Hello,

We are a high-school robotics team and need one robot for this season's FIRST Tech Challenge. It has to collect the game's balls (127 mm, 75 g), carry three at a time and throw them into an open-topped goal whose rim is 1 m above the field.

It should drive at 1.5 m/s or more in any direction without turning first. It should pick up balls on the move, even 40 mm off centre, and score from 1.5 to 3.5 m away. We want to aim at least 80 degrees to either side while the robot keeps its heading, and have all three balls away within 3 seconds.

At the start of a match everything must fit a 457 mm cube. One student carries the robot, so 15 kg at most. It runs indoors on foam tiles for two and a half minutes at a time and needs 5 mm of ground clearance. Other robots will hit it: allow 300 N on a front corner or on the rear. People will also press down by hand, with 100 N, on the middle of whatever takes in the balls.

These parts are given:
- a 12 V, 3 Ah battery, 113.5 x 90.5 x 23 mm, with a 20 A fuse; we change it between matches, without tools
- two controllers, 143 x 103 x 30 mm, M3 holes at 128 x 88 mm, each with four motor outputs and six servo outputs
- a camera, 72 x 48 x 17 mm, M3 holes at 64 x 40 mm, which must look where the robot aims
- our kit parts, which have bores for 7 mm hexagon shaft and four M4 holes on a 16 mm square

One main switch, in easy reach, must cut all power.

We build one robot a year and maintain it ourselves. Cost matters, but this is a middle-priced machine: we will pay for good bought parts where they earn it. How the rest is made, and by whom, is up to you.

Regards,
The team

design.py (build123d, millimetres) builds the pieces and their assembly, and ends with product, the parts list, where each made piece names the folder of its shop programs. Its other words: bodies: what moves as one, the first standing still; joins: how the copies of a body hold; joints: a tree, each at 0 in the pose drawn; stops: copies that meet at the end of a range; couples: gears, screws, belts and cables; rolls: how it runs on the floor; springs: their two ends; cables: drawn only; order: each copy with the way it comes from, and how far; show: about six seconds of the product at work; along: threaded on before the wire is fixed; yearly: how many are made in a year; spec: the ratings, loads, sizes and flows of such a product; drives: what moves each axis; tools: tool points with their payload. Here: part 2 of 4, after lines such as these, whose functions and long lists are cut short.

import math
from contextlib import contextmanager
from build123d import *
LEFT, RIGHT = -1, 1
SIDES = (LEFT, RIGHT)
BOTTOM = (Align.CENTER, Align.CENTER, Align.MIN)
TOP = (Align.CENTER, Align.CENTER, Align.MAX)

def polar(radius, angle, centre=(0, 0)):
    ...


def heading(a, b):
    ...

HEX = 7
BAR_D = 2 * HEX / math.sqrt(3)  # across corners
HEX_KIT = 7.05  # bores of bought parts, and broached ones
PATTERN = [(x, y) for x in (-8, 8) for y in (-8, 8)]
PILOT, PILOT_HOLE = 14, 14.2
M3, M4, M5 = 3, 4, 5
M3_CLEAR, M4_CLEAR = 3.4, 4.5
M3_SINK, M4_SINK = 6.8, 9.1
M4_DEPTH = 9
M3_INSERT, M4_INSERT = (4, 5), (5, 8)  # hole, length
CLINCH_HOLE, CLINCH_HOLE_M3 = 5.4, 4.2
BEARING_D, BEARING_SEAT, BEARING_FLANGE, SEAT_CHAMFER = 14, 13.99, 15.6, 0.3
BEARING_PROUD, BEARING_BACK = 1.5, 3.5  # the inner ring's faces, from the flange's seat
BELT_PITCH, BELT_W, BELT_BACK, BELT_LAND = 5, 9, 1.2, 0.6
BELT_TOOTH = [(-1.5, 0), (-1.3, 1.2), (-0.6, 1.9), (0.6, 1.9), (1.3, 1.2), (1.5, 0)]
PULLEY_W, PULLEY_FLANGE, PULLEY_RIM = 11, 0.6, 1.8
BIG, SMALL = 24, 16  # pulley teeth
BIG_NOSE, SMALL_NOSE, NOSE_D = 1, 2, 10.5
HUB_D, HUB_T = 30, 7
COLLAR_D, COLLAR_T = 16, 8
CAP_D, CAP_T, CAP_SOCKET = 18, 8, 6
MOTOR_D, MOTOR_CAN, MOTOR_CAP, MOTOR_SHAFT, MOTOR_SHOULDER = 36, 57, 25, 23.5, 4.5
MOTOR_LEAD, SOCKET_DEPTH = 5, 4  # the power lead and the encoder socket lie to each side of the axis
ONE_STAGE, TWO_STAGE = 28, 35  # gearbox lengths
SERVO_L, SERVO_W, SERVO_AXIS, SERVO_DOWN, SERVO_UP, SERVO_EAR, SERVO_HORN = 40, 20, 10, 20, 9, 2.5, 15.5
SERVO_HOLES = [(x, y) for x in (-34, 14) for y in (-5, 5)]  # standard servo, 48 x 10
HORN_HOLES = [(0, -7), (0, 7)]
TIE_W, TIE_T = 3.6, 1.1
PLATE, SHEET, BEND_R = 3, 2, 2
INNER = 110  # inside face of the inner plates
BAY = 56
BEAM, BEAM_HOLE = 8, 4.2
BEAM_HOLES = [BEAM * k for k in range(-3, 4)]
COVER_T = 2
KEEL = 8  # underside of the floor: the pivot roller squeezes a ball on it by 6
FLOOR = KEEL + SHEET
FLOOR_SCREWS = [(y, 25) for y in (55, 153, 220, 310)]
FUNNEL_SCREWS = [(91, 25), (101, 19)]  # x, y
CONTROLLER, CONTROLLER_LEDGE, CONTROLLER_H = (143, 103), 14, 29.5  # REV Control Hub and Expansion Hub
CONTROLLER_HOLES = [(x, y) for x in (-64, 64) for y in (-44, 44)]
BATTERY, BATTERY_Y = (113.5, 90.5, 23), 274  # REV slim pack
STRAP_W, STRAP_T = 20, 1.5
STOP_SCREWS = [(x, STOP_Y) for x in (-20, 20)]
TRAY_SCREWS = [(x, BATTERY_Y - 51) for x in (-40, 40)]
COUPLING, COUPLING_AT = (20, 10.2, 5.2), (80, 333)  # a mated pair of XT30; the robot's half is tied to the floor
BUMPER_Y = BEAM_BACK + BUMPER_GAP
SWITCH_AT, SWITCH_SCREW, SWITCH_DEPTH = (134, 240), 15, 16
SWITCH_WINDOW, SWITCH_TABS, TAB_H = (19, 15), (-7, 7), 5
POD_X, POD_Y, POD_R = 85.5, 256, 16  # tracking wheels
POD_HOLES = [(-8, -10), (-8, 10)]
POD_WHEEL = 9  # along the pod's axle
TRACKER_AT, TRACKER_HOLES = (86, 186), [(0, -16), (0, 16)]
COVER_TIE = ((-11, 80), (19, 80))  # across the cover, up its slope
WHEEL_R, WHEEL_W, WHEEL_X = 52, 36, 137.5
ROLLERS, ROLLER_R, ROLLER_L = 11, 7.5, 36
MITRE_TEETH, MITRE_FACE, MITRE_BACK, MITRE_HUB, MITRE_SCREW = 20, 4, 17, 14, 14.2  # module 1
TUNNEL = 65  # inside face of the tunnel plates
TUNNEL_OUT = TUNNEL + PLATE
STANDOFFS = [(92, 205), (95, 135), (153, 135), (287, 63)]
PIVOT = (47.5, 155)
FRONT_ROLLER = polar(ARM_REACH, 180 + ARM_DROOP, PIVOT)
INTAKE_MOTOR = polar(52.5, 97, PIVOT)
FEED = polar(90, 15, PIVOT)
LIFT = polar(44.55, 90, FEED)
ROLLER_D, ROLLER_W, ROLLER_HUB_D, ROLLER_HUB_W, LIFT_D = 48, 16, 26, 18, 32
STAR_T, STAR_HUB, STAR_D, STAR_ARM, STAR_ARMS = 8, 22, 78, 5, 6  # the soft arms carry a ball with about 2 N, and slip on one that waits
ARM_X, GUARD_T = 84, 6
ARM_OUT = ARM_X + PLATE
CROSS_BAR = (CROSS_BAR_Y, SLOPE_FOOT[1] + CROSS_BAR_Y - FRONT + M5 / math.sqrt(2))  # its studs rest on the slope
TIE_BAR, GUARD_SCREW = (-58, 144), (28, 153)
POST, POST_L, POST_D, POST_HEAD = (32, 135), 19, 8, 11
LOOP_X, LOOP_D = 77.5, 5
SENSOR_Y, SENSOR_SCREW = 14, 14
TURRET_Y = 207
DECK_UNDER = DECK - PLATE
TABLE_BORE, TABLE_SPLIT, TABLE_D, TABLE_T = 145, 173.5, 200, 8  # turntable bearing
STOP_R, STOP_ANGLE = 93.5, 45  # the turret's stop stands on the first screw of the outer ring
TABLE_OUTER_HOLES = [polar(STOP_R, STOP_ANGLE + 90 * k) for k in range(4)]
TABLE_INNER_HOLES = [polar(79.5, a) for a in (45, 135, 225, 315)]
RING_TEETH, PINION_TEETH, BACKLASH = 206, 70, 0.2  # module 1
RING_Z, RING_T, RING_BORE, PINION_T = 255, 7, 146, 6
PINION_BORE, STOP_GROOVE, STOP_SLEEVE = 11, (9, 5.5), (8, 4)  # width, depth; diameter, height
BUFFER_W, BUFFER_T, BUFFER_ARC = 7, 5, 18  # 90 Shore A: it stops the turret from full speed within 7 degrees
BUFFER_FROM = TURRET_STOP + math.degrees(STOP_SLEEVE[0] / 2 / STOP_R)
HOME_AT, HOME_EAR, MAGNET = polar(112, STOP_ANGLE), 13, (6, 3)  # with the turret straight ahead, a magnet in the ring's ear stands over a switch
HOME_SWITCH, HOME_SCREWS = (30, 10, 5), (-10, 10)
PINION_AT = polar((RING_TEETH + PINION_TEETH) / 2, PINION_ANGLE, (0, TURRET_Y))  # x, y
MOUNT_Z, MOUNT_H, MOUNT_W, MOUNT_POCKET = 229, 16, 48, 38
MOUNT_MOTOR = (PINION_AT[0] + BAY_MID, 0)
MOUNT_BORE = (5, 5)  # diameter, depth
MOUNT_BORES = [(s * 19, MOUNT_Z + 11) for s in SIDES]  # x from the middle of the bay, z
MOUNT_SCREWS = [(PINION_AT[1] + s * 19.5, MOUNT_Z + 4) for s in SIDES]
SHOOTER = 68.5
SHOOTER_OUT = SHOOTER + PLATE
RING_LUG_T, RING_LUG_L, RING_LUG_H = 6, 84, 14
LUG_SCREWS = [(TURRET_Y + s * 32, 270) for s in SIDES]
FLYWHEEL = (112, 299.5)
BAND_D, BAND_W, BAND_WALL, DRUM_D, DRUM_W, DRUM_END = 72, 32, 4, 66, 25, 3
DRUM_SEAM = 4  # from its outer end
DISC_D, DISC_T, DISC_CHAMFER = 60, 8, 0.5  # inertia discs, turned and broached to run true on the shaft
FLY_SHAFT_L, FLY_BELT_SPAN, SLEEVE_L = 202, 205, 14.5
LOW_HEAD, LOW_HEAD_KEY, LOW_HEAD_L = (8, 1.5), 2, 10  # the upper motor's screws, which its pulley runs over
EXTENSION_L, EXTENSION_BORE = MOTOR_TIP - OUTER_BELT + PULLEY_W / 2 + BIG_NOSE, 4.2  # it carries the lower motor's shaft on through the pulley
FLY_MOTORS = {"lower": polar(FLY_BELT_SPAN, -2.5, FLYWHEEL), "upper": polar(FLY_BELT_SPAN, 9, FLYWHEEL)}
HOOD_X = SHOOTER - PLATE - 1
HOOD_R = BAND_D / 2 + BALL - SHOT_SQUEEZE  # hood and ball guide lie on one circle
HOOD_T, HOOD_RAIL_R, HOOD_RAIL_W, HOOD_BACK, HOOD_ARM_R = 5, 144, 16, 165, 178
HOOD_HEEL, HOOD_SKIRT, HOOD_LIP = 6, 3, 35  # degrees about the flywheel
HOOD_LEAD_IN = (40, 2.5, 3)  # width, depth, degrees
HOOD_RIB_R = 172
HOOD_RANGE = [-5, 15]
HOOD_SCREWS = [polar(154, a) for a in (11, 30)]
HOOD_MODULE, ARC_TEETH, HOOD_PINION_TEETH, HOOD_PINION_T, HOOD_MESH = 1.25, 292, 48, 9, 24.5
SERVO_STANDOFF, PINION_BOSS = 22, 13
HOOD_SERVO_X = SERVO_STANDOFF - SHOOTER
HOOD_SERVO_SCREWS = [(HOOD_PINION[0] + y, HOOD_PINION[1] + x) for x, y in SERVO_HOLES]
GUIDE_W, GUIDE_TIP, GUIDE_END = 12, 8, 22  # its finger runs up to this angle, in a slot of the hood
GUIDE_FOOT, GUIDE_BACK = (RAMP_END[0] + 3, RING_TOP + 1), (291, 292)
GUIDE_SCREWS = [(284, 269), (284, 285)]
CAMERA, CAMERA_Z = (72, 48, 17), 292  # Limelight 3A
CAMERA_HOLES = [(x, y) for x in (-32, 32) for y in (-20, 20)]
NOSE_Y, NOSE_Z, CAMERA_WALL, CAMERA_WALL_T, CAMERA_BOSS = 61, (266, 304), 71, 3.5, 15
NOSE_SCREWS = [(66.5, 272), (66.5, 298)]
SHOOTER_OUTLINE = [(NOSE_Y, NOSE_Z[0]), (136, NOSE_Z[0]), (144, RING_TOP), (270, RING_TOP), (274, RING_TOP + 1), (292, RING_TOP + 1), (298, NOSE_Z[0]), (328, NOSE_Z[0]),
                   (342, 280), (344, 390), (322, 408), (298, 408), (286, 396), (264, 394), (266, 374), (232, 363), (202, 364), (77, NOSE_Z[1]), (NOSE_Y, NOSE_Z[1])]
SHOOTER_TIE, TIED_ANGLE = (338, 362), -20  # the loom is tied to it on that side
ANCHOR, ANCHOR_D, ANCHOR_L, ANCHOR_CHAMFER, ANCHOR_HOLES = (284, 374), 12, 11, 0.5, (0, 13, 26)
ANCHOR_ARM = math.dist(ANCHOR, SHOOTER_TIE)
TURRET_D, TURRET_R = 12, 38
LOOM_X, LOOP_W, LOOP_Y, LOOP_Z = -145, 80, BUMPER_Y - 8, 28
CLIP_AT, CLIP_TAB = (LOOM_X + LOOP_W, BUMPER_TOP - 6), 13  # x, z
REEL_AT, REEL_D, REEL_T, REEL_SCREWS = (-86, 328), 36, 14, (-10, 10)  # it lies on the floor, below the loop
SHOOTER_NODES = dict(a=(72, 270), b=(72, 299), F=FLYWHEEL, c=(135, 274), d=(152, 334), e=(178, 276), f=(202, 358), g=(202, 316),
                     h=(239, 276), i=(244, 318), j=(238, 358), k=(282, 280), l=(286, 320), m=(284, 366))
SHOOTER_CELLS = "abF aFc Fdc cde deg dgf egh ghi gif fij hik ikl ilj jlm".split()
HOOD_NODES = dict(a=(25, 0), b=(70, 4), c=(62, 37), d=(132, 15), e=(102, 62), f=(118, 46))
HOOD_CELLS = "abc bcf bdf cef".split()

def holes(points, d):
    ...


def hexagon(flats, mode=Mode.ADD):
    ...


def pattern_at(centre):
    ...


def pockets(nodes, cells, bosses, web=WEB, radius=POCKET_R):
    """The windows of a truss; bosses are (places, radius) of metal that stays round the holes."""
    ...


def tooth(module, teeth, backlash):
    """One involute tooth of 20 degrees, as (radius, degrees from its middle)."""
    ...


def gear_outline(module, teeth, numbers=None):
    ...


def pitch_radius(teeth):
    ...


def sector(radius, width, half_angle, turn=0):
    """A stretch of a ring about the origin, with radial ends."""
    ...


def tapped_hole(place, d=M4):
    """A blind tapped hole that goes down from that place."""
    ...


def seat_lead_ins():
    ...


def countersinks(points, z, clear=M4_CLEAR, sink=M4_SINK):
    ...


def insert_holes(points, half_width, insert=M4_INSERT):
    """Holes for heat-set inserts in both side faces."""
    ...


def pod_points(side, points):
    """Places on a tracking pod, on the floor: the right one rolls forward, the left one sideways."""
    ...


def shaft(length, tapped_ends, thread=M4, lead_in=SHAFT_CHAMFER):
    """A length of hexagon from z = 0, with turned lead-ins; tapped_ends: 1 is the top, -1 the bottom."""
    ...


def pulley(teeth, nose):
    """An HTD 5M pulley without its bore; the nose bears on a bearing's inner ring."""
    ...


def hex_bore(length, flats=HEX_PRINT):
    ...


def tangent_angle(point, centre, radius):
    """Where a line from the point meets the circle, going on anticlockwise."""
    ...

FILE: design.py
def make_turret_motor_mount():
    with BuildPart() as mount:
        Box(BAY, MOUNT_W, MOUNT_H, align=BOTTOM)
        with Locations(MOUNT_MOTOR):
            Cylinder(MOUNT_POCKET / 2, MOUNT_H / 2, align=BOTTOM, mode=Mode.SUBTRACT)
            Hole(PILOT_HOLE / 2)
        with Locations(*pattern_at(MOUNT_MOTOR)):
            Hole(M4_CLEAR / 2)
        with Locations(*[Location((x, -MOUNT_W / 2, z - MOUNT_Z), (90, 0, 0)) for x, z in MOUNT_BORES]):
            Hole(MOUNT_BORE[0] / 2, MOUNT_BORE[1])
        for side in SIDES:
            for y, z in MOUNT_SCREWS:
                tapped_hole(Location((side * BAY / 2, y - PINION_AT[1], z - MOUNT_Z), (0, side * 90, 0)))
    return mount.part


def make_ring_spacer():
    with BuildPart() as ring:
        with BuildSketch():
            Circle(TABLE_SPLIT / 2 - 0.75)
            holes([(0, 0)], RING_BORE)
            holes(TABLE_INNER_HOLES, M4_CLEAR)
        extrude(amount=RING_Z - DECK_UNDER)
    return ring.part


def make_ring_gear():
    groove = sector(STOP_R, STOP_GROOVE[0], BUFFER_FROM + BUFFER_ARC, STOP_ANGLE)  # the stop runs in it, between two buffers
    with BuildPart() as ring:
        with BuildSketch():
            Polygon(*gear_outline(1, RING_TEETH), align=None)
            with Locations(polar(HOME_EAR / 2, STOP_ANGLE + 180, HOME_AT)):  # ear for the magnet, on the side that never meets the pinion
                SlotOverall(2 * HOME_EAR, HOME_EAR, rotation=STOP_ANGLE)
            holes([(0, 0)], RING_BORE)
        extrude(amount=RING_T)
        extrude(groove, STOP_GROOVE[1], dir=(0, 0, 1), mode=Mode.SUBTRACT)
        with Locations(HOME_AT):
            Cylinder(MAGNET[0] / 2 + 0.15, MAGNET[1], align=BOTTOM, mode=Mode.SUBTRACT)
        countersinks(TABLE_INNER_HOLES, RING_T)
        with BuildSketch(Plane.XY.offset(RING_T)):  # lugs for the shooter plates
            with Locations(*[(s * (SHOOTER_OUT + RING_LUG_T / 2), 0) for s in SIDES]):
                RectangleRounded(RING_LUG_T, RING_LUG_L, 1)
        extrude(amount=RING_LUG_H)
        with BuildSketch(Plane.YZ):
            with Locations(*[(y - TURRET_Y, z - RING_Z) for y, z in LUG_SCREWS]):
                Circle(M4_CLEAR / 2)
        extrude(amount=INNER, both=True, mode=Mode.SUBTRACT)
    return ring.part


def make_turret_buffer():
    outline = sector(STOP_R, BUFFER_W, BUFFER_ARC / 2)
    with BuildPart() as buffer:
        extrude(outline, BUFFER_T, dir=(0, 0, 1))
    return buffer.part


def make_turret_pinion():
    with BuildPart() as pinion:
        with BuildSketch():
            Polygon(*gear_outline(1, PINION_TEETH), align=None)
            holes([(0, 0)], PINION_BORE)
        extrude(amount=PINION_T)
        countersinks(PATTERN, PINION_T)
    return pinion.part


# ======== Shooter
def make_shooter_plate():
    screws = [*NOSE_SCREWS, *GUIDE_SCREWS, *HOOD_SERVO_SCREWS, SHOOTER_TIE, ANCHOR, *[p for m in FLY_MOTORS.values() for p in pattern_at(m)]]
    windows = pockets(SHOOTER_NODES, SHOOTER_CELLS, [(screws, 6), (LUG_SCREWS, 8), ([FLYWHEEL], 12)], web=5, radius=2)
    with BuildPart() as plate:
        with BuildSketch():
            Polygon(*SHOOTER_OUTLINE, align=None)
            fillet(vertices(), 2.5)
            add(windows, mode=Mode.SUBTRACT)
            holes([FLYWHEEL], BEARING_SEAT)
            holes(FLY_MOTORS.values(), PILOT_HOLE)
            holes(screws, M4_CLEAR)
            holes(LUG_SCREWS, CLINCH_HOLE)
        extrude(amount=PLATE)
        seat_lead_ins()
    return plate.part


def make_right_hood_arm():
    windows = pockets(HOOD_NODES, HOOD_CELLS, [], web=5, radius=2)
    with BuildPart() as arm:
        with BuildSketch():
            with BuildLine():
                Polyline(polar(HOOD_ARM_R, 33), (139, 103), (104, 81), (97, 65), polar(12, 120))
                CenterArc((0, 0), 12, 120, 160)
                Line(polar(12, 280), polar(HOOD_ARM_R, HOOD_HEEL))
                CenterArc((0, 0), HOOD_ARM_R, HOOD_HEEL, 33 - HOOD_HEEL)
            make_face()
            fillet(vertices().filter_by(lambda v: v.X > 50), 3)
            add(windows, mode=Mode.SUBTRACT)
            holes([(0, 0)], BEARING_SEAT)
        extrude(amount=PLATE)
        seat_lead_ins()
        countersinks(HOOD_SCREWS, PLATE, M3_CLEAR, M3_SINK)
    return arm.part


def make_left_hood_arm():
    right = make_right_hood_arm()
    with BuildPart() as arm:
        mirror(right, Plane.XY)
    return arm.part


def make_hood():
    back, rail = HOOD_R + HOOD_T, HOOD_X - HOOD_RAIL_W
    foot, (width, depth, angle) = rail - (HOOD_R - HOOD_RAIL_R), HOOD_LEAD_IN
    slot_end = GUIDE_END - HOOD_RANGE[0] + 0.5
    teeth = gear_outline(HOOD_MODULE, ARC_TEETH, range(math.ceil(HOOD_HEEL * ARC_TEETH / 360), int((HOOD_LIP - 1) * ARC_TEETH / 360)))
    half = [(HOOD_R, foot), (HOOD_RAIL_R, rail), (HOOD_RAIL_R, HOOD_X), (HOOD_BACK, HOOD_X), (HOOD_BACK, foot), (back, foot)]
    with BuildPart() as hood:
        with BuildSketch(Plane.XZ.rotated((0, 0, HOOD_SKIRT))):  # the face that the ball rolls on, between its side rails
            Polygon(*[(r, -x) for r, x in half], *half[::-1], align=None)
        revolve(axis=Axis.Z, revolution_arc=HOOD_LIP - HOOD_SKIRT)
        with BuildSketch(Plane.XZ):  # slot for the ball guide's finger
            with Locations((HOOD_R + HOOD_T / 2, 0)):
                Rectangle(2 * HOOD_T, GUIDE_W + 1)
        revolve(axis=Axis.Z, revolution_arc=slot_end, mode=Mode.SUBTRACT)
        with BuildSketch(Plane.XZ.rotated((0, 0, slot_end))):  # a rib behind the lip ties the two sides of the slot together
            Polygon((back, -HOOD_X), (HOOD_RIB_R, -HOOD_X), (HOOD_RIB_R, HOOD_X), (back, HOOD_X), align=None)
        revolve(axis=Axis.Z, revolution_arc=HOOD_LIP - slot_end)
        with BuildSketch():  # lead-in
            Polygon(polar(HOOD_R - depth, HOOD_SKIRT - angle), polar(HOOD_R + 2 * depth, HOOD_SKIRT - angle), polar(HOOD_R - depth, HOOD_SKIRT + 2 * angle), align=None)
        extrude(amount=width / 2, both=True, mode=Mode.SUBTRACT)
        with BuildSketch(Plane.XY.offset(HOOD_SERVO_X + SERVO_HORN + PINION_BOSS - 0.5)):  # toothed arc
            Polygon(*teeth, polar(back - 1, HOOD_LIP - 1), polar(back - 1, 25), polar(back - 1, 15), polar(back - 1, HOOD_HEEL), align=None)
        extrude(amount=HOOD_PINION_T + 1)
        split(bisect_by=Plane.YZ.offset(polar(HOOD_RAIL_R, HOOD_LIP)[0] + 1))  # blunts the rails' lips
        insert_holes(HOOD_SCREWS, HOOD_X, M3_INSERT)
    return hood.part


def make_hood_pinion():
    with BuildPart() as pinion:
        Cylinder(11, PINION_BOSS, align=BOTTOM)
        with BuildSketch(Plane.XY.offset(PINION_BOSS)):
            Polygon(*gear_outline(HOOD_MODULE, HOOD_PINION_TEETH), align=None)
            with PolarLocations(19, 6):
                Circle(5, mode=Mode.SUBTRACT)
        extrude(amount=HOOD_PINION_T)
        Hole(3)
        with Locations(*HORN_HOLES):
            Hole(M3_CLEAR / 2)
    return pinion.part


def make_ball_guide():
    start, (back, top), sole = tangent_angle(GUIDE_FOOT, FLYWHEEL, HOOD_R), GUIDE_BACK, GUIDE_FOOT[1]
    with BuildPart() as guide:
        with BuildSketch():  # the finger
            with BuildLine():
                Polyline(polar(HOOD_R, GUIDE_END, FLYWHEEL), polar(HOOD_R + GUIDE_TIP, GUIDE_END, FLYWHEEL), polar(HOOD_R + 2 * GUIDE_TIP, GUIDE_END / 2, FLYWHEEL),
                         GUIDE_BACK, (back, sole), GUIDE_FOOT, polar(HOOD_R, start, FLYWHEEL))
                CenterArc(FLYWHEEL, HOOD_R, start, GUIDE_END - start)
            make_face()
            fillet(vertices().sort_by(Axis.Y)[-2:], 1)
        extrude(amount=GUIDE_W / 2, both=True)
        with BuildSketch():  # the foot ties the shooter plates together
            Polygon(GUIDE_FOOT, (back, sole), GUIDE_BACK, (GUIDE_FOOT[0] - (top - sole) * math.tan(math.radians(start)), top), align=None)
        extrude(amount=SHOOTER, both=True)
        insert_holes(GUIDE_SCREWS, SHOOTER)
    return guide.part


def make_camera_mount():
    with BuildPart() as mount:
        with Locations((CAMERA_WALL, NOSE_Z[0], 0)):
            Box(CAMERA_WALL_T, CAMERA[1] + 3, 2 * SHOOTER, align=(Align.MIN, Align.MIN, Align.CENTER))
        for side in SIDES:
            with BuildSketch(Plane.XY.offset(side * (SHOOTER - CAMERA_BOSS / 2))):
                Polygon((NOSE_Y + 0.5, NOSE_Z[0]), (CAMERA_WALL + 1, NOSE_Z[0]), (CAMERA_WALL + 1, NOSE_Z[1]), (NOSE_Y + 0.5, NOSE_Z[1]), align=None)
                fillet(vertices().group_by(Axis.X)[0], 3)
                holes(NOSE_SCREWS, M4_CLEAR)
            extrude(amount=CAMERA_BOSS / 2, both=True)
        with Locations(*[Location((CAMERA_WALL, CAMERA_Z + z, x), (0, 90, 0)) for x, z in CAMERA_HOLES]):
            Hole(M3_CLEAR / 2, CAMERA_WALL_T)
    return mount.part


def make_flywheel_shaft():
    return shaft(FLY_SHAFT_L, (1,))


def make_shaft_extension():
    bar = shaft(EXTENSION_L, ())
    with BuildPart() as extension:
        add(bar)
        Hole(EXTENSION_BORE / 2)
    return extension.part


def make_shooter_tie():
    return shaft(2 * SHOOTER, (1, -1))


def make_flywheel_core():
    with BuildPart() as core:
        with BuildSketch():
            Circle(BAND_D / 2 - BAND_WALL - 0.05)
            with PolarLocations(19, 6):
                Circle(6.5, mode=Mode.SUBTRACT)
        extrude(amount=BAND_W / 2, both=True)
        hex_bore(BAND_W, HEX_KIT)
    return core.part


def make_flywheel_band():
    with BuildPart() as band:
        Cylinder(BAND_D / 2, BAND_W)
        Hole(BAND_D / 2 - BAND_WALL)
    return band.part


def make_flywheel_drum():
    with BuildPart() as drum:
        Cylinder(DRUM_D / 2, DRUM_W, align=BOTTOM)
        chamfer(edges().filter_by(GeomType.CIRCLE).sort_by(Axis.Z)[0], 0.6)
        with Locations((0, 0, DRUM_END)):
            Cylinder(DISC_D / 2 + 0.3, DRUM_W, align=BOTTOM, mode=Mode.SUBTRACT)
        with BuildSketch(Plane.XZ):
            with Locations((DRUM_D / 2, DRUM_SEAM)):
                Rectangle(0.6, 0.6, rotation=45)
        revolve(axis=Axis.Z, mode=Mode.SUBTRACT)
        hex_bore(DRUM_W, HEX_KIT)
        with Locations(*PATTERN):
            Hole(M4_CLEAR / 2)
    return drum.part


def make_inertia_disc():
    with BuildPart() as disc:
        Cylinder(DISC_D / 2, DISC_T, align=BOTTOM)
        chamfer(edges().filter_by(GeomType.CIRCLE), DISC_CHAMFER)
        hex_bore(DISC_T, HEX_KIT)
        with Locations(*PATTERN):
            Hole(M4_CLEAR / 2)
    return disc.part


def make_anchor_post():
    with BuildPart() as post:
        Cylinder(ANCHOR_D / 2, ANCHOR_L, align=BOTTOM)
        chamfer(edges().filter_by(GeomType.CIRCLE), ANCHOR_CHAMFER)
        Hole(M4_CLEAR / 2)
    return post.part


def make_anchor_link():
    with BuildPart() as link:
        with BuildSketch():
            SlotCenterPoint((ANCHOR_ARM / 2, 0), (0, 0), 11)
            holes([(x, 0) for x in (*ANCHOR_HOLES, ANCHOR_ARM)], M4_CLEAR)
        extrude(amount=PLATE)
    return link.part


# ======== Bought parts, to their outer sizes
def key_socket(flats, z, depth):
    with BuildSketch(Plane.XY.offset(z)) as socket:
        hexagon(flats)
    extrude(socket.sketch, -depth, mode=Mode.SUBTRACT)


def make_screw(kind, d, length):
    """kind: Button (ISO 7380), Cap (ISO 4762), Countersunk (ISO 10642), Set (ISO 4026) or Tapping."""
    shank = [(0, -length), (0.39 * d, -length), (d / 2, 0.12 * d - length)]
    head = {"Button": [(d / 2, 0), (0.95 * d, 0), (0.95 * d, 0.08 * d)],
            "Cap": [(d / 2, 0), (0.875 * d, 0), (0.875 * d, 0.9 * d), (0.79 * d, d), (0, d)],
            "Countersunk": [(d / 2, -0.62 * d), (1.12 * d, 0), (0, 0)],
            "Tapping": [(d / 2, 0), (0.94 * d, 0), (0.94 * d, 0.48 * d), (0.64 * d, 0.83 * d), (0, 0.83 * d)]}.get(kind, [(d / 2, 0), (0, 0)])
    top = 0.55 * d if kind == "Button" else head[-1][1]
    with BuildPart() as screw:
        with BuildSketch(Plane.XZ):
            with BuildLine():
                Polyline((0, top), *shank, *head)
                if kind == "Button":
                    RadiusArc(head[-1], (0.39 * d, top), -1.1 * d)
                    Line((0.39 * d, top), (0, top))
            make_face()
        revolve(axis=Axis.Z)
        key_socket(0.5 * d if kind == "Set" else 0.625 * d, top, 0.38 * d)
    return screw.part


def make_low_head_screw():
    with BuildPart() as screw:
        Cylinder(M4 / 2, LOW_HEAD_L, align=TOP)
        chamfer(edges().sort_by(Axis.Z)[0], 0.45)
        Cylinder(LOW_HEAD[0] / 2, LOW_HEAD[1], align=BOTTOM)
        chamfer(edges().sort_by(Axis.Z)[-1], 0.3)
        key_socket(LOW_HEAD_KEY, LOW_HEAD[1], LOW_HEAD[1])
    return screw.part


def make_thin_nut(height=2):
    with BuildPart() as nut:
        with BuildSketch():
            hexagon(7)
            holes([(0, 0)], M4)
        extrude(amount=height)
    return nut.part


def make_lock_nut():
    body = make_thin_nut(3.2)
    with BuildPart() as nut:
        add(body)
        Cylinder(3.3, 5, align=BOTTOM)
        Hole(M4 / 2)
    return nut.part


def make_pin(d, length, edge):
    with BuildPart() as pin:
        Cylinder(d / 2, length, align=BOTTOM)
        chamfer(edges().filter_by(GeomType.CIRCLE), edge)
    return pin.part


def ring(bore, outside, low, high):
    with BuildPart() as body:
        with Locations((0, 0, low)):
            Cylinder(outside / 2, high - low, align=BOTTOM)
        Hole(bore / 2)
    return body.part


def make_washer():
    return ring(4.3, 9, 0, 0.8)


def make_insert(d, insert):
    return ring(d, insert[0], -insert[1], 0)


def make_clinch_nut(d=M4):
    outside, height, shank = {M3: (6.3, 1.5, CLINCH_HOLE_M3), M4: (7.9, 2, CLINCH_HOLE)}[d]
    with BuildPart() as nut:
        Cylinder(outside / 2, height, align=BOTTOM)
        Cylinder(shank / 2, 0.9, align=TOP)
        Hole(d / 2)
    return nut.part


def make_standoff(length):
    with BuildPart() as post:
        Cylinder(3, length, align=BOTTOM)
        Hole(M4 / 2)
    return post.part


def make_shaft_sleeve(length):
    return ring(8.2, 10, 0, length)


def make_stop_sleeve():
    return ring(4.3, STOP_SLEEVE[0], 0, STOP_SLEEVE[1])


def make_drive_pulley():
    blank = pulley(BIG, BIG_NOSE)
    with BuildPart() as wheel:
        add(blank)
        key_socket(HEX_KIT, PULLEY_W + BIG_NOSE, PULLEY_W + BIG_NOSE)
    return wheel.part


def make_grommet():
    with BuildPart() as grommet:
        Cylinder(PILOT_HOLE / 2, PLATE)
        with Locations(*[(0, 0, s * (PLATE + 1.5) / 2) for s in SIDES]):
            Cylinder(8.5, 1.5)
        Hole(5.5)
    return grommet.part


def make_beam():
    with BuildPart() as beam:
        Box(BEAM, BEAM, BAY)
        with Locations(*[Location((0, 0, z), turn) for z in BEAM_HOLES for turn in ((90, 0, 0), (0, 90, 0))]):
            Cylinder(BEAM_HOLE / 2, BEAM, mode=Mode.SUBTRACT)
        with Locations(*[(0, 0, s * BAY / 2) for s in SIDES]):
            Cylinder(M4 / 2, 2 * M4_DEPTH, mode=Mode.SUBTRACT)
    return beam.part


def make_bearing_outer_ring():
    with BuildPart() as race:
        Cylinder(BEARING_D / 2, PLATE, align=TOP)
        Cylinder(BEARING_FLANGE / 2, 1, align=BOTTOM)
        Hole(5.15)
    return race.part


def make_bearing_inner_ring():
    with BuildPart() as race:
        with Locations((0, 0, BEARING_PROUD)):
            Cylinder(5.1, BEARING_PROUD + BEARING_BACK, align=TOP)
        key_socket(HEX_KIT, BEARING_PROUD, 5)
    return race.part


def set_screw_hole(z, d, radius):
    with Locations(Location((0, radius, z), (-90, 0, 0))):
        Cylinder(d / 2, radius, align=TOP, mode=Mode.SUBTRACT)


def make_collar():
    with BuildPart() as collar:
        Cylinder(COLLAR_D / 2, COLLAR_T, align=BOTTOM)
        chamfer(edges().filter_by(GeomType.CIRCLE), 0.5)
        key_socket(HEX_KIT, COLLAR_T, COLLAR_T)
        set_screw_hole(COLLAR_T / 2, M4, COLLAR_D / 2)
    return collar.part


def make_hub():
    with BuildPart() as hub:
        with BuildSketch():
            Circle(HUB_D / 2)
            with Locations((-HUB_D / 2, 0), (HUB_D / 2, 0)):
                Circle(4.5, mode=Mode.SUBTRACT)
            holes(PATTERN, M4)
            hexagon(HEX_KIT, Mode.SUBTRACT)
        extrude(amount=HUB_T)
        set_screw_hole(HUB_T / 2, M4, HUB_D / 2)
    return hub.part


def make_gearbox(length):
    with BuildPart() as box:
        Cylinder(MOTOR_D / 2, length, align=TOP)
        with GridLocations(MOTOR_D, MOTOR_D, 2, 1):  # flats on the nose
            Box(8, MOTOR_D, 9, align=TOP, mode=Mode.SUBTRACT)
        with GridLocations(MOTOR_D, MOTOR_D, 1, 2):
            Box(MOTOR_D, 8, 9, align=TOP, mode=Mode.SUBTRACT)
        with Locations(*[Rot(0, 0, 45 + 90 * k) * Location((MOTOR_D / 2, 0, -z), (0, 90, 0)) for k in range(4) for z in (13, length - 4)]):  # pins of the ring gears
            Cylinder(1.2, 2, mode=Mode.SUBTRACT)
        Cylinder(PILOT / 2, 2, align=BOTTOM)
        Hole(5.05, 6)
        with Locations(*PATTERN):
            Hole(M4 / 2, 8)
    return box.part


def make_motor_can():
    with BuildPart() as can:
        Cylinder(MOTOR_D / 2, MOTOR_CAN, align=TOP)
        chamfer(edges().filter_by(GeomType.CIRCLE), 0.8)
        with Locations((0, 0, 5 - MOTOR_CAN)):  # seam of the end bell
            Torus(MOTOR_D / 2, 0.4, mode=Mode.SUBTRACT)
    return can.part


def make_encoder_cap():
    with BuildPart() as cap:
        Cylinder(MOTOR_D / 2 + 0.5, MOTOR_CAP, align=TOP)
        fillet(edges().filter_by(GeomType.CIRCLE).sort_by(Axis.Z)[0], 2)
        with Locations((-MOTOR_LEAD, 0, -MOTOR_CAP)):  # encoder socket
            Box(*PLUGS["Signal plug"][::-1], 2 * SOCKET_DEPTH, mode=Mode.SUBTRACT)
    return cap.part


def make_motor_shaft():
    bar = shaft(MOTOR_SHAFT, (1,))
    with BuildPart() as output:
        add(bar)
        with Locations((0, 0, MOTOR_SHOULDER)):
            Cylinder(5, MOTOR_SHOULDER + 5.9, align=TOP)
    return output.part


def make_mitre_gear():
    """The pitch cones meet at the origin; the hub points along z."""
    r, c = MITRE_TEETH / 2, math.sqrt(0.5)
    toe = 1 - MITRE_FACE * c / r
    on_back_cone = lambda u, v: Vector(u * c, v, 2 * r - u * c)
    flank = tooth(1, MITRE_TEETH / c, 0.12)
    root = flank[0][0]
    heel = [on_back_cone(*polar(*p)) for p in [(root - 0.6, flank[0][1]), *flank, (root - 0.6, flank[-1][1])]]
    rim, under = on_back_cone(root - 0.1, 0), on_back_cone(root - 1, 0)
    one = Solid.make_loft([Wire.make_polygon([p * k for p in heel]) for k in (0.995, toe + 0.005)])
    with BuildPart() as gear:
        with BuildSketch(Plane.XZ):
            Polygon((0, under.Z * toe), (under.X * toe, under.Z * toe), (rim.X * toe, rim.Z * toe), (rim.X, rim.Z), (under.X, under.Z),
                    (MITRE_HUB / 2, under.Z), (MITRE_HUB / 2, MITRE_BACK), (0, MITRE_BACK), align=None)
        revolve(axis=Axis.Z)
        with PolarLocations(0, MITRE_TEETH):
            add(one)
        key_socket(HEX_KIT, MITRE_BACK, MITRE_BACK)
        set_screw_hole(MITRE_SCREW, M3, MITRE_HUB / 2)
    return gear.part

def roller_places(hand):
    """The rollers of a mecanum wheel, each along its own z; the first is at the bottom."""
    return [Rot(0, 0, 360 * k / ROLLERS - 90) * Pos(WHEEL_R - ROLLER_R, 0, 0) * Rot(-45 * hand, 0, 0) for k in range(ROLLERS)]


def make_mecanum_roller():
    end = WHEEL_R - math.hypot(WHEEL_R - ROLLER_R, ROLLER_L / 2 * math.sqrt(0.5)) - 0.2
    with BuildPart() as roller:
        with BuildSketch(Plane.XZ):
            with BuildLine():
                ThreePointArc((end, -ROLLER_L / 2), (ROLLER_R, 0), (end, ROLLER_L / 2))
                Polyline((end, ROLLER_L / 2), (1.5, ROLLER_L / 2), (1.5, ROLLER_L / 2 + 2), (0, ROLLER_L / 2 + 2),
                         (0, -ROLLER_L / 2 - 2), (1.5, -ROLLER_L / 2 - 2), (1.5, -ROLLER_L / 2), (end, -ROLLER_L / 2))
            make_face()
        revolve(axis=Axis.Z)
    return roller.part


def make_mecanum_frame(hand):
    with BuildPart() as tabs:  # the two that carry one roller
        with BuildSketch(*[Plane.XY.offset(s * (ROLLER_L / 2 + 1)) for s in SIDES]):
            Circle(4)
            Polygon((0, 4), (-15, 3), (-15, -3), (0, -4), align=None)
            holes([(0, 0)], 3)
        extrude(amount=0.75, both=True)
    with BuildPart() as frame:
        Cylinder(16, WHEEL_W)
        with Locations(*[(0, 0, s * 13.5) for s in SIDES]):
            Cylinder(35, 1.5)
        with Locations(*roller_places(hand)):
            add(tabs.part)
        Hole(BEARING_SEAT / 2)
        with Locations(*PATTERN):
            Hole(M4 / 2)
    return frame.part


def make_gecko_wheel(d):
    with BuildPart() as wheel:
        with BuildSketch():
            Circle(d / 2)
            Circle(d / 2 - 2.5, mode=Mode.SUBTRACT)
            Circle(7.5)
            with PolarLocations(0, 10):
                SlotArc(Edge.make_three_point_arc(polar(6.5, 0), polar(d / 4 + 3, 20), polar(d / 2 - 1.5, 12)), 1.6)
            hexagon(HEX_KIT, Mode.SUBTRACT)
        extrude(amount=ROLLER_W / 2, both=True)
        with Locations(*[Rot(0, 0, 20 * k + 10 * row) * Location((d / 2, 0, 4.5 * row), (0, 90, 0)) for k in range(18) for row in (-1, 0, 1)]):
            Cylinder(0.9, 1.4, mode=Mode.SUBTRACT)  # dimples
    return wheel.part


def belt_runs(teeth, span):
    """Pitch radii, the angle of the upper run's normal, the length of a run, and the wraps on both pulleys."""
    first, second = map(pitch_radius, teeth)
    normal = math.acos((first - second) / span)
    return first, second, math.degrees(normal), span * math.sin(normal), 2 * first * (math.pi - normal), 2 * second * normal


def belt_length(teeth, start, end):
    *_, run, first_wrap, second_wrap = belt_runs(teeth, math.dist(start, end))
    return 2 * run + first_wrap + second_wrap


def second_pulley_turn(teeth, start, end):
    """The turn at which the second pulley's grooves take the belt's teeth."""
    first, second, normal, run, *_ = belt_runs(teeth, math.dist(start, end))
    leaves = normal + heading(start, end)
    return (leaves - math.degrees((first * math.radians(leaves) - run) / second)) % (360 / teeth[1])


def make_belt(teeth, start, end):
    """A belt on two pulleys, along x from the first; its teeth lie in that pulley's grooves."""
    span, length = math.dist(start, end), belt_length(teeth, start, end)
    first, second, normal, run, _, wrap = belt_runs(teeth, span)
    phase = first * math.radians(normal + heading(start, end))

    def point(s, depth):
        s = (s - run - wrap / 2 + length / 2) % length - length / 2  # from the far end of the second pulley
        beyond = abs(s) - wrap / 2
        if beyond < 0:
            x, y = polar(second - depth, math.degrees(abs(s) / second), (span, 0))
        elif beyond < run:
            x, y = polar(beyond, normal + 90, polar(second - depth, normal, (span, 0)))
        else:
            x, y = polar(first - depth, normal + math.degrees((beyond - run) / first))
        return x, -y if s > 0 else y

    with BuildPart() as belt:
        with BuildSketch():
            Circle(first + BELT_BACK)
            with Locations((span, 0)):
                Circle(second + BELT_BACK)
            Polygon(*[polar(r + BELT_BACK, s * normal, (x, 0)) for r, x, s in ((first, 0, -1), (second, span, -1), (second, span, 1), (first, 0, 1))], align=None)
            Polygon(*[point(phase - k * BELT_PITCH - u, BELT_LAND - 0.04 + depth) for k in range(round(length / BELT_PITCH)) for u, depth in BELT_TOOTH], align=None, mode=Mode.SUBTRACT)
        extrude(amount=BELT_W / 2, both=True)
    return belt.part


def make_latex_loop():
    span, r = math.dist(POST, CROSS_BAR), (POST_D + LOOP_D) / 2
    with BuildPart() as loop:
        with BuildLine():
            Line((0, r), (span, r))
            ThreePointArc((span, r), (span + r, 0), (span, -r))
            Line((span, -r), (0, -r))
            ThreePointArc((0, -r), (-r, 0), (0, r))
        with BuildSketch(Plane.YZ):
            with Locations((r, 0)):
                Circle(LOOP_D / 2)
        sweep()
    return loop.part


def make_servo_case():
    middle = SERVO_AXIS - SERVO_L / 2
    with BuildPart() as case:
        with BuildSketch(Plane.XY.offset(-SERVO_DOWN)):
            with Locations((middle, 0)):
                RectangleRounded(SERVO_L, SERVO_W, 1.5)
        extrude(amount=SERVO_DOWN + SERVO_UP)
        with Locations(*[(middle, s * SERVO_W / 2, -z) for s in SIDES for z in (3, 6, 9, 12, 15)]):  # cooling fins
            Box(SERVO_L - 6, 1.6, 1.4, mode=Mode.SUBTRACT)
        with BuildSketch():
            with Locations((middle, 0)):
                RectangleRounded(54, SERVO_W, 1.5)
            holes(SERVO_HOLES, 4.4)
        extrude(amount=SERVO_EAR)
        Cylinder(6.5, SERVO_UP + 1.5, align=BOTTOM)
        with Locations((0, 0, SERVO_UP + 1.5)):
            Hole(3, 4)
    return case.part


def make_servo_output():
    with BuildPart() as output:
        with Locations((0, 0, SERVO_HORN)):
            Cylinder(2.95, SERVO_HORN - SERVO_UP + 2.4, align=TOP)
            Cylinder(10, 3, align=TOP)  # aluminium horn on the 25-tooth spline
        with Locations(*HORN_HOLES):
            Hole(M3 / 2)
    return output.part


def turntable_ring(bore, outside, bolts):
    with BuildPart() as race:
        with BuildSketch():
            Circle(outside / 2)
            holes([(0, 0)], bore)
            holes(bolts, M4)
        extrude(amount=-TABLE_T)
    return race.part


def make_turntable_outer_ring():
    return turntable_ring(TABLE_SPLIT + 0.1, TABLE_D, TABLE_OUTER_HOLES)


def make_turntable_inner_ring():
    return turntable_ring(TABLE_BORE, TABLE_SPLIT - 0.1, TABLE_INNER_HOLES)


CAMERA_SOCKET, USB_TONGUE = (CAMERA[0] / 2, 0, 9), (8.4, 2.6)
USB_LEAD = (CAMERA[0] / 2 + 4, 15, 9)


def make_camera():
    with BuildPart() as camera:
        with BuildSketch():
            RectangleRounded(*CAMERA[:2], 4)
        extrude(amount=CAMERA[2])
        chamfer(faces().sort_by(Axis.Z)[-1].edges(), 1)
        with Locations((0, 3, CAMERA[2])):  # lens
            CounterSinkHole(5, 8.5, 3.5, 120)
            with Locations((0, 0, -3.5)):
                Cone(3.5, 2.5, 1.5, align=BOTTOM)
        with Locations(*[(x, y, CAMERA[2]) for x, y in ((16, 8), (16, -2), (25, 3))]):  # status lamps
            Hole(1.5, 1)
        with Locations(*[(x, y, CAMERA[2]) for x, y in CAMERA_HOLES]):
            CounterBoreHole(M3 / 2, 2.4, 3)
        with Locations(CAMERA_SOCKET):  # USB-C
            Box(10, *USB_TONGUE, mode=Mode.SUBTRACT)
    return camera.part


def make_usb_plug():
    """Angled, in the camera's own frame."""
    with BuildPart() as plug:
        with Locations(CAMERA_SOCKET):
            Box(10, *[size + PLUG_GRIP for size in USB_TONGUE])
            Box(7.5, 13, 7, align=(Align.MIN, Align.CENTER, Align.CENTER))
        with Locations(Location(USB_LEAD, (90, 0, 0))):
            Cylinder(2.8, 12, align=BOTTOM)
    return plug.part


def make_colour_sensor():
    with BuildPart() as sensor:
        with BuildSketch():
            RectangleRounded(2 * SENSOR_SCREW + 7, 14, 3)
            holes([(s * SENSOR_SCREW, 0) for s in SIDES], M3_CLEAR)
        extrude(amount=2)
        Box(20, 14, 5, align=BOTTOM)
        with Locations((0, 0, 5)):
            Hole(3, 1)
    return sensor.part


# Sockets of a hub: place on its face, and plug
SOCKETS = {**{f"motor {k}": ((24 * k - 42, 42), "Power plug") for k in range(4)}, **{f"encoder {k}": ((24 * k - 30, 42), "Signal plug") for k in range(4)},
           **{name: ((15 * k - 45, -42), "Signal plug") for k, name in enumerate(("RS485", "I2C 0", "I2C 1", "I2C 2", "servo 0", "servo 1", "USB"))},
           "power in": ((-62, -14), "Supply plug"), "power out": ((-62, 14), "Supply plug"), "digital 0": ((62, 0), "Signal plug")}
PLUGS = {"Power plug": (9, 8), "Signal plug": (10, 5), "Supply plug": (6, 11)}  # JST VH, JST PH and their like, XT30
SOCKET_H, PLUG_H, PLUG_GRIP = 6, 10, 0.04


def make_controller_base():
    with BuildPart() as base:
        with BuildSketch():
            RectangleRounded(*CONTROLLER, 6)
            holes(CONTROLLER_HOLES, M3_CLEAR)
        extrude(amount=4)
    return base.part


def make_controller_board():
    with BuildPart() as board:
        with Locations((0, 0, 4)):
            Box(112, 92, 1.6, align=BOTTOM)
            with Locations((0, 18)):
                with GridLocations(24, 0, 4, 1):  # motor bridges
                    Box(16, 14, 4, align=BOTTOM)
            with Locations((0, -12)):  # processor and inertial sensor
                Box(40, 26, 5, align=BOTTOM)
    return board.part


def make_controller_cover():
    with BuildPart() as cover:
        with BuildSketch(Plane.XY.offset(4)):
            RectangleRounded(*CONTROLLER, 6)
            with Locations(*[(1.07 * x, 1.1 * y) for x, y in CONTROLLER_HOLES]):
                RectangleRounded(19, 19, 4, mode=Mode.SUBTRACT)
        extrude(amount=CONTROLLER_LEDGE - 4)
        with BuildSketch(Plane.XY.offset(CONTROLLER_LEDGE)):
            RectangleRounded(104, 66, 8)
        extrude(amount=CONTROLLER_H - CONTROLLER_LEDGE, taper=10)
        with Locations((0, 0, 4)):
            Box(113, 93, 8, align=BOTTOM, mode=Mode.SUBTRACT)
        for (x, y), plug in SOCKETS.values():
            with Locations((x, y, CONTROLLER_LEDGE)):
                Box(PLUGS[plug][0] + 1.6, PLUGS[plug][1] + 1.6, SOCKET_H, align=BOTTOM)
                Box(*PLUGS[plug], SOCKET_H, align=BOTTOM, mode=Mode.SUBTRACT)
    return cover.part


def make_plug(kind):
    with BuildPart() as plug:
        with BuildSketch():
            Rectangle(*[size + PLUG_GRIP for size in PLUGS[kind]])
            chamfer(vertices().group_by(Axis.Y)[0], 1)  # keyed
        extrude(amount=PLUG_H)
    return plug.part


def make_battery():
    with BuildPart() as pack:
        Box(*BATTERY, align=BOTTOM)
        fillet(edges().filter_by(Axis.Y), 3)
    return pack.part


def make_battery_strap():
    with BuildPart() as strap:
        with BuildSketch(Plane.XZ):
            with Locations((0, (BATTERY[2] - SHEET) / 2)):
                RectangleRounded(BATTERY[0] + 2 * STRAP_T, BATTERY[2] + SHEET + 2 * STRAP_T, STRAP_T)
                Rectangle(BATTERY[0], BATTERY[2] + SHEET, mode=Mode.SUBTRACT)
        extrude(amount=STRAP_W / 2, both=True)
    return strap.part


def make_switch_housing():
    with BuildPart() as housing:
        with BuildSketch():
            RectangleRounded(2 * SWITCH_SCREW + 10, 20, 5)
            holes([(s * SWITCH_SCREW, 0) for s in SIDES], M4_CLEAR)
        extrude(amount=SWITCH_DEPTH)
        Box(19, 14, 14, mode=Mode.SUBTRACT)
        with Locations(*[(x, 0, SWITCH_DEPTH) for x in SWITCH_TABS]):  # shrouded two-pole terminals
            Box(6, 10, TAB_H, align=BOTTOM)
    return housing.part


def make_switch_rocker():
    with BuildPart() as rocker:
        with BuildSketch(Plane.XZ):
            Polygon((-7, -4), (7, -4), (7.3, 7), (0, 4.5), (-7.3, 4.5), align=None)
        extrude(amount=6.9, both=True)
    return rocker.part


def make_pod_housing():
    with BuildPart() as pod:
        with BuildSketch():
            with Locations((POD_HOLES[0][0], 0)):
                RectangleRounded(18, 32, 3)
        extrude(amount=24)
        with Locations(*POD_HOLES):
            Hole(M4 / 2, 10)
        with Locations(Location((0, 0, POD_R - FLOOR), (0, 90, 0))):
            Cylinder(1.5, POD_WHEEL + 5, align=BOTTOM)
    return pod.part


def make_pod_wheel():
    with BuildPart() as wheel:
        Cylinder(POD_R, 10)
        fillet(edges().filter_by(GeomType.CIRCLE), 2)
        with PolarLocations(POD_R, 8, start_angle=22.5):
            Box(6, 2, 10, mode=Mode.SUBTRACT)
        Hole(1.55)
    return wheel.part


TRACKER_SOCKETS = (-9, 0, 9)


def make_odometry_computer():
    with BuildPart() as box:
        with BuildSketch():
            RectangleRounded(30, 42, 4)
        extrude(amount=15)
        with Locations(*TRACKER_HOLES):
            Hole(M4 / 2, 10)
        with Locations(*[(x, 0, 15) for x in TRACKER_SOCKETS]):
            Box(*PLUGS["Signal plug"][::-1], 2 * SOCKET_DEPTH, mode=Mode.SUBTRACT)
    return box.part


def make_cable_tie(first, second=0, slack=0):
    """Round one or two things of those diameters, which lie side by side along x; pulled tight, it lies on the flats of a hexagon bar."""
    other = ((first + second) / 2 + slack, 0)
    with BuildSketch() as bundle:
        if first == BAR_D:
            hexagon(HEX)
        else:
            Circle(first / 2)
        if second:
            with Locations(other):
                Circle(second / 2)
            make_hull()
    with BuildPart() as tie:
        with BuildSketch():
            Circle(first / 2 + TIE_T)
            if second:
                with Locations(other):
                    Circle(second / 2 + TIE_T)
                make_hull()
            with Locations((0, first / 2 + 2.5)):  # head
                Rectangle(6, 5)
            add(bundle.sketch, mode=Mode.SUBTRACT)
        extrude(amount=TIE_W / 2, both=True)
    return tie.part


def make_cable_clip(cable, height):
    """Its pad sticks on z = 0; the cable runs along y, at that height."""
    with BuildPart() as clip:
        Box(cable + 6, cable + 6, 1.2, align=BOTTOM)
        with BuildSketch(Plane.XZ):
            Rectangle(4, height, align=(Align.CENTER, Align.MIN))
            with Locations((0, height)):
                Circle(cable / 2 + 1.2)
                Circle(cable / 2, mode=Mode.SUBTRACT)
        extrude(amount=3, both=True)
    return clip.part


def make_loom_clip():
    """A P-clip: its tab lies on z = 0, the loom runs along y."""
    with BuildPart() as clip:
        with BuildSketch(Plane.XZ):
            Rectangle(CLIP_TAB + 5, 3, align=Align.MIN)
            with Locations((0, BUMPER_Y - LOOP_Y)):
                Circle(TURRET_D / 2 + 1.5)
                Circle(TURRET_D / 2, mode=Mode.SUBTRACT)
        extrude(amount=5, both=True)
        with Locations((CLIP_TAB, 0)):
            Hole(M4_CLEAR / 2)
    return clip.part


def make_loom_reel():
    with BuildPart() as reel:
        Cylinder(REEL_D / 2, REEL_T, align=BOTTOM)
        fillet(edges().filter_by(GeomType.CIRCLE).sort_by(Axis.Z)[-1], 2)
        with Locations(*[(x, 0) for x in REEL_SCREWS]):
            Cylinder(M3 / 2, 7, align=BOTTOM, mode=Mode.SUBTRACT)
    return reel.part


def make_home_switch():
    with BuildPart() as switch:
        with BuildSketch():
            RectangleRounded(*HOME_SWITCH[:2], 2)
            holes([(x, 0) for x in HOME_SCREWS], M3)
        extrude(amount=-HOME_SWITCH[2])
    return switch.part


def make_coupling_tie():
    """Round the coupling and through the floor, whose top is z = 0."""
    _, width, height = COUPLING
    with BuildPart() as tie:
        with BuildSketch(Plane.YZ):
            with Locations((0, (height - SHEET) / 2)):
                RectangleRounded(width + 2 * TIE_T, height + SHEET + 2 * TIE_T, 1)
                Rectangle(width, height + SHEET, mode=Mode.SUBTRACT)
        extrude(amount=TIE_W / 2, both=True)
        with Locations((0, 0, height + TIE_T)):  # head
            Box(5, 6, 4, align=BOTTOM)
    return tie.part


def make_battery_coupling():
    with BuildPart() as pair:
        Box(*COUPLING)
        chamfer(edges().filter_by(Axis.X).group_by(Axis.Y)[0], 1.5)  # keyed
    return pair.part


def make_cover_tie():
    (x0, y), (x1, _) = COVER_TIE
    with BuildPart() as tie:
        with BuildSketch(Plane.XZ.offset(-y)):
            with Locations(((x0 + x1) / 2, COVER_T / 2)):
                RectangleRounded(x1 - x0 + 1.2, COVER_T + 2.2, 1)
                Rectangle(x1 - x0 - 1, COVER_T, mode=Mode.SUBTRACT)
        extrude(amount=1.8, both=True)
        with Locations((x0, y, COVER_T)):
            Box(6, 6, 4, align=BOTTOM)
    return tie.part


# ======== Where each copy sits, in the order in which the robot is put together
PLACES, BODIES, JOINS, ORDER, SCREWS = {}, {"frame": []}, [], [], {}
JOINTS, COUPLES, DRIVES, SPRINGS, WHEELS, BELTS, MOTORS = [], [], [], [], [], {}, {}
BENCHES = [ORDER]
UP, DOWN, FORWARD, BACK = (0, 0, 1), (0, 0, -1), (0, -1, 0), (0, 1, 0)
X_AXIS, CLEAR = (1, 0, 0), 500
SIDE_NAME = {LEFT: "left", RIGHT: "right"}


def facing(origin, z_dir, x_dir=X_AXIS):
    return Location(Plane(origin, x_dir, z_dir))


def across(x, point=(0, 0), way=RIGHT, turn=0):
    """A piece whose z runs across the robot, to that side."""
    return facing((x, *point), (way, 0, 0), (0, *polar(1, turn)))


def axis_of(place, sign=1):
    return tuple(round(sign * v, 4) for v in place.z_axis.direction)


def copy(piece, place, body="frame"):
    PLACES.setdefault(piece, []).append(place)
    BODIES.setdefault(body, []).append(name := f"{piece}-{len(PLACES[piece])}")
    return name


def put(names, way=None, **how):
    BENCHES[-1].append({"put": names, **({"from": way, "travel": CLEAR} if way else how)})
    return names


def fit(piece, place, way=None, body="frame", **how):
    return put([copy(piece, place, body)], way, **how)[0]


def fit_all(piece, places, way=None, body="frame", **how):
    return put([copy(piece, place, body) for place in places], way, **how)


@contextmanager
def group(name, way):
    """What is put inside is built on a bench of its own, and then comes in from that way."""
    BENCHES.append([])
    yield
    ORDER.append({"group": name, "steps": BENCHES.pop()})
    put([f"@{name}"], way if BENCHES[-1] else None)


def screws(kind, d, length, places, body="frame"):
    SCREWS[piece := f"{kind} screw M{d}x{length}" if kind != "Tapping" else f"Tapping screw {d}x{length}"] = kind, d, length
    return fit_all(piece, places, axis_of(places[0]), body)


def bolt(x, points, way, length=10, body="frame", kind="Button"):
    return screws(kind, M4, length, [across(x, p, way) for p in points], body)


def set_screw(place, z, d, length, body):
    screws("Set", d, length, [place * Location((0, HEX / 2 + length, z), (-90, 0, 0))], body)


def pressed(piece, places, into, body="frame", **how):
    names = fit_all(piece, places, None if how else axis_of(places[0]), body, **how)
    JOINS.extend([name, into, "press"] for name in names)


def side_inserts(into, half_width, points, body="frame", piece="Insert M4"):
    for side in SIDES:
        pressed(piece, [across(side * half_width, p, side) for p in points], into, body)


def bearing(place, seat, seat_body, shaft_body):
    """A light press fit; what sits next to it on the shaft keeps its flange on the seat."""
    outer, inner = copy("Bearing outer ring", place, seat_body), copy("Bearing inner ring", place, shaft_body)
    put([outer, inner], axis_of(place))
    JOINS.append([outer, seat, "press"])


def motor(label, kind, place, way, body, on="frame", turn=0):
    """A gearmotor with its face at that place; gives its gearbox and its shaft."""
    length = MOTOR_KINDS[kind][0]
    parts = [copy(f"{kind} gearbox", place, on), copy(f"{kind} motor", place * Pos(0, 0, -length), on),
             copy(f"{kind} encoder", place * Pos(0, 0, -length - MOTOR_CAN), on), copy(f"{kind} motor shaft", place * Rot(0, 0, turn), body)]
    put(parts, way)
    MOTORS[label] = place * Pos(0, 0, -length - MOTOR_CAN - MOTOR_CAP) * Rot(180, 0, 0)
    pressed("Signal plug", [MOTORS[label] * Location((-MOTOR_LEAD, 0, -SOCKET_DEPTH), (0, 0, 90))], parts[2], on)
    return [parts[0], parts[3]]


def belt(piece, teeth, x, start, end, body="frame"):
    """An endless belt, laid round its two pulleys while they are loose on the bench; the three then slide on to their shafts together."""
    BELTS[piece] = teeth, start, end
    return fit(piece, across(x, start, RIGHT, heading(start, end)), body=body, in_place="wound")


def hinge(name, at, axis=X_AXIS, on="frame", **more):
    JOINTS.append({"name": name, "type": "hinge", "on": on, "moves": name, "at": at, "axis": axis, **more})


def drive(joint, by, stall, rpm, stages=1):
    """Rated at a third of the stall torque; each belt or pair of gears passes 95%."""
    peak = stall * 0.95 ** stages
    DRIVES.append({"joint": joint, "by": by, "rated": round(peak / 3, 3), "peak": round(peak, 3), "speed": round(6 * rpm), "brake": False})


# goBILDA 5203 gearmotors: gearbox length, ratio, rpm, stall N m, grams
MOTOR_KINDS = {"Drive": (TWO_STAGE, 13.7, 435, 1.83, 438), "Intake": (ONE_STAGE, 5.2, 1150, 0.77, 405),
               "Turret": (TWO_STAGE, 19.2, 312, 2.38, 437), "Flywheel": (ONE_STAGE, 1, 6000, 0.144, 380)}
SERVO_STALL, SERVO_RPM = 1.65, 52  # on the hub's 5 V
HALF_TOOTH = 180 / SMALL
LIFT_TURN = second_pulley_turn((BIG, SMALL), FEED, LIFT)


def cream_wheel(place, way, body):
    with group(f"cream wheel {len(PLACES.get('Roller hub', [])) + 1}", way):
        hub = fit("Roller hub", place, body=body)
        JOINS.append([fit("Roller tyre", place, way, body), hub, "press"])


LENGTHS = {"Spacer 4": 4.5, "Spacer 10": 10, "Spacer 12": 12, "Fluted spacer 17": 17, "Fluted spacer 26": 26, "Collar": COLLAR_T,
           "Star wheel": STAR_T, "Cream wheel": ROLLER_HUB_W, "Gecko wheel 48": ROLLER_W, "Gecko wheel 32": ROLLER_W}
ROLLER_SHAFTS = {"intake": (PIVOT, 0), "intake motor": (INTAKE_MOTOR, HALF_TOOTH), "front roller": (FRONT_ROLLER, HALF_TOOTH),
                 "feed roller": (FEED, 0), "lift roller": (LIFT, LIFT_TURN)}  # place, turn


def thread_on(body, x, pieces, side=RIGHT):
    """Slides pieces on to a roller's shaft from that side, each against the last, from x on; a number is a gap."""
    point, turn = ROLLER_SHAFTS[body]
    for piece in pieces:
        length = LENGTHS.get(piece, piece)
        start = across(x, point, side, turn + 180 * (side == LEFT))
        if piece == "Cream wheel":
            cream_wheel(start * Pos(0, 0, length / 2), (side, 0, 0), body)
        elif piece in LENGTHS:
            if (piece, body) == ("Collar", "feed roller"):
                start *= Rot(0, 0, 60)  # its screw is reached past the lift roller
            fit(piece, start * Pos(0, 0, length / 2 * piece.startswith("Gecko")), (side, 0, 0), body)
            if piece == "Collar":
                set_screw(start, COLLAR_T / 2, M4, 5, body)
        x += side * length


def roller_belt(piece, x, driver, follower, teeth=(SMALL, SMALL), body="frame"):
    """A belt with its pulleys, slid on from the right; their noses point to the robot's middle."""
    side = RIGHT if x > 0 else LEFT
    with group(piece.lower(), X_AXIS):
        pulleys = put([copy(f"Pulley {n}", across(x + side * PULLEY_W / 2, ROLLER_SHAFTS[on][0], -side, ROLLER_SHAFTS[on][1]), on) for n, on in zip(teeth, (driver, follower))])
        band = belt(piece, teeth, x, ROLLER_SHAFTS[driver][0], ROLLER_SHAFTS[follower][0], body)
    COUPLES.append({"follows": follower, "drive": driver, "between": pulleys[::-1], "belt": band})


def tunnel_wall(side):
    out = (side, 0, 0)
    wall = fit("Tunnel plate", across(min(side * TUNNEL, side * TUNNEL_OUT)))
    bearing(across(side * TUNNEL_OUT, PIVOT, side), wall, "frame", "intake")
    bearing(across(side * TUNNEL, FEED, -side), wall, "frame", "feed roller")
    bearing(across(side * TUNNEL, LIFT, -side, LIFT_TURN), wall, "frame", "lift roller")
    fit_all("Standoff 42", [across(side * TUNNEL_OUT, p, side) for p in STANDOFFS], out)
    bolt(side * TUNNEL, STANDOFFS, -side)
    fit("Spring post", across(side * TUNNEL_OUT, POST, side), out)
    bolt(side * TUNNEL, [POST], -side, 30)
    fit("Lock nut", across(side * (TUNNEL_OUT + POST_L), POST, side), out)


def servo(place, body, on, turn=0):
    return put([copy("Servo case", place, on), copy("Servo output", place * Rot(0, 0, turn), body)], axis_of(place))


def on_horn(piece, place, length, thickness, body, way=None):
    name = fit(piece, place, way or axis_of(place), body)
    screws("Button", M3, length, [place * Pos(*p, thickness) for p in HORN_HOLES], body)
    return name


def arm(side):
    plate = fit("Intake arm", across(min(side * ARM_X, side * ARM_OUT)), body="arm")
    bearing(across(side * ARM_X, PIVOT, -side), plate, "arm", "intake")
    bearing(across(side * ARM_X, FRONT_ROLLER, -side, HALF_TOOTH), plate, "arm", "front roller")
    pressed("Clinch nut", [across(side * ARM_X, GUARD_SCREW, -side)], plate, "arm")
    fit("Arm guard", across(min(side * ARM_OUT, side * (ARM_OUT + GUARD_T))), (side, 0, 0), "arm")
    bolt(side * (ARM_OUT + GUARD_T), [GUARD_SCREW], side, 12, "arm")


def close_arm(side):
    fit("Stop stud", across(side * ARM_OUT, CROSS_BAR, side), (side, 0, 0), "arm")
    bolt(side * (ARM_OUT + GUARD_T), [TIE_BAR], side, 12, "arm")


def end_screw(x, point, side, body, length=8):
    fit("Washer", across(x, point, side), (side, 0, 0), body)
    bolt(x + side * 0.8, [point], side, length, body)


def end_cap(x, point, side, body, turn=0):
    fit("Shaft cap", across(x, point, side, turn), (side, 0, 0), body)
    bolt(x + side * CAP_T, [point], side, 8, body)


# ---- The floor and what stands on it
floor = fit("Floor", Pos(0, 0, KEEL))
for side in SIDES:
    pressed("Clinch nut", [across(side * (INNER - SHEET), p, -side) for p in FLOOR_SCREWS], floor, path=[(-side * 10, 0, 0), (0, 0, CLEAR)])
for piece, points in (("Funnel", FUNNEL_SCREWS), ("Left funnel", [(-x, y) for x, y in FUNNEL_SCREWS]), ("Battery tray", TRAY_SCREWS), ("Battery stop", STOP_SCREWS)):
    with group(piece.lower(), UP):
        pressed("Insert M4", [facing((*p, FLOOR), DOWN) for p in points], fit(piece, Pos(0, 0, FLOOR)))
    screws("Button", M4, 10, [facing((*p, KEEL), DOWN) for p in points])
for side, name in ((RIGHT, "forward tracker"), (LEFT, "sideways tracker")):
    pod = Pos(side * POD_X, POD_Y, FLOOR) * Rot(0, 0, 90 * (side == LEFT))
    hub = pod * Location((POD_WHEEL, 0, POD_R - FLOOR), (0, 90, 0))
    put([copy("Pod housing", pod), copy("Pod wheel", hub, name)], UP)
    screws("Button", M4, 10, [facing((*p, KEEL), DOWN) for p in pod_points(side, POD_HOLES)])
    hinge(name, tuple(hub.position), axis_of(hub))
WHEELS.append(["forward tracker", "Pod wheel-1"])
tracker = fit("Odometry computer", Pos(*TRACKER_AT, FLOOR), UP)
TRACKER_PLUGS = [Location((TRACKER_AT[0] + x, TRACKER_AT[1], FLOOR + 15 - SOCKET_DEPTH), (0, 0, 90)) for x in TRACKER_SOCKETS]
pressed("Signal plug", TRACKER_PLUGS, tracker)
screws("Button", M4, 10, [facing((TRACKER_AT[0] + x, TRACKER_AT[1] + y, KEEL), DOWN) for x, y in TRACKER_HOLES])

# ---- Tunnel, rollers and intake arm
ROLLER_BELT_X, FEED_BELT_X, LIFT_BELT_X = -54, 53.5, -52.5
MOTOR_PULLEY_X = ARM_X - BEARING_PROUD
FEED_STACK = ["Collar", "Spacer 12", "Star wheel", "Spacer 10"]  # from the wheel outward


def nose(belt_x, length=SMALL_NOSE):
    """Where a pulley on that belt ends toward the robot's middle."""
    return belt_x - math.copysign(PULLEY_W / 2 + length, belt_x)


def collars(start, end):
    """Two collars at the ends of a stretch of bare shaft."""
    return ["Collar", end - start - 2 * COLLAR_T, "Collar"]
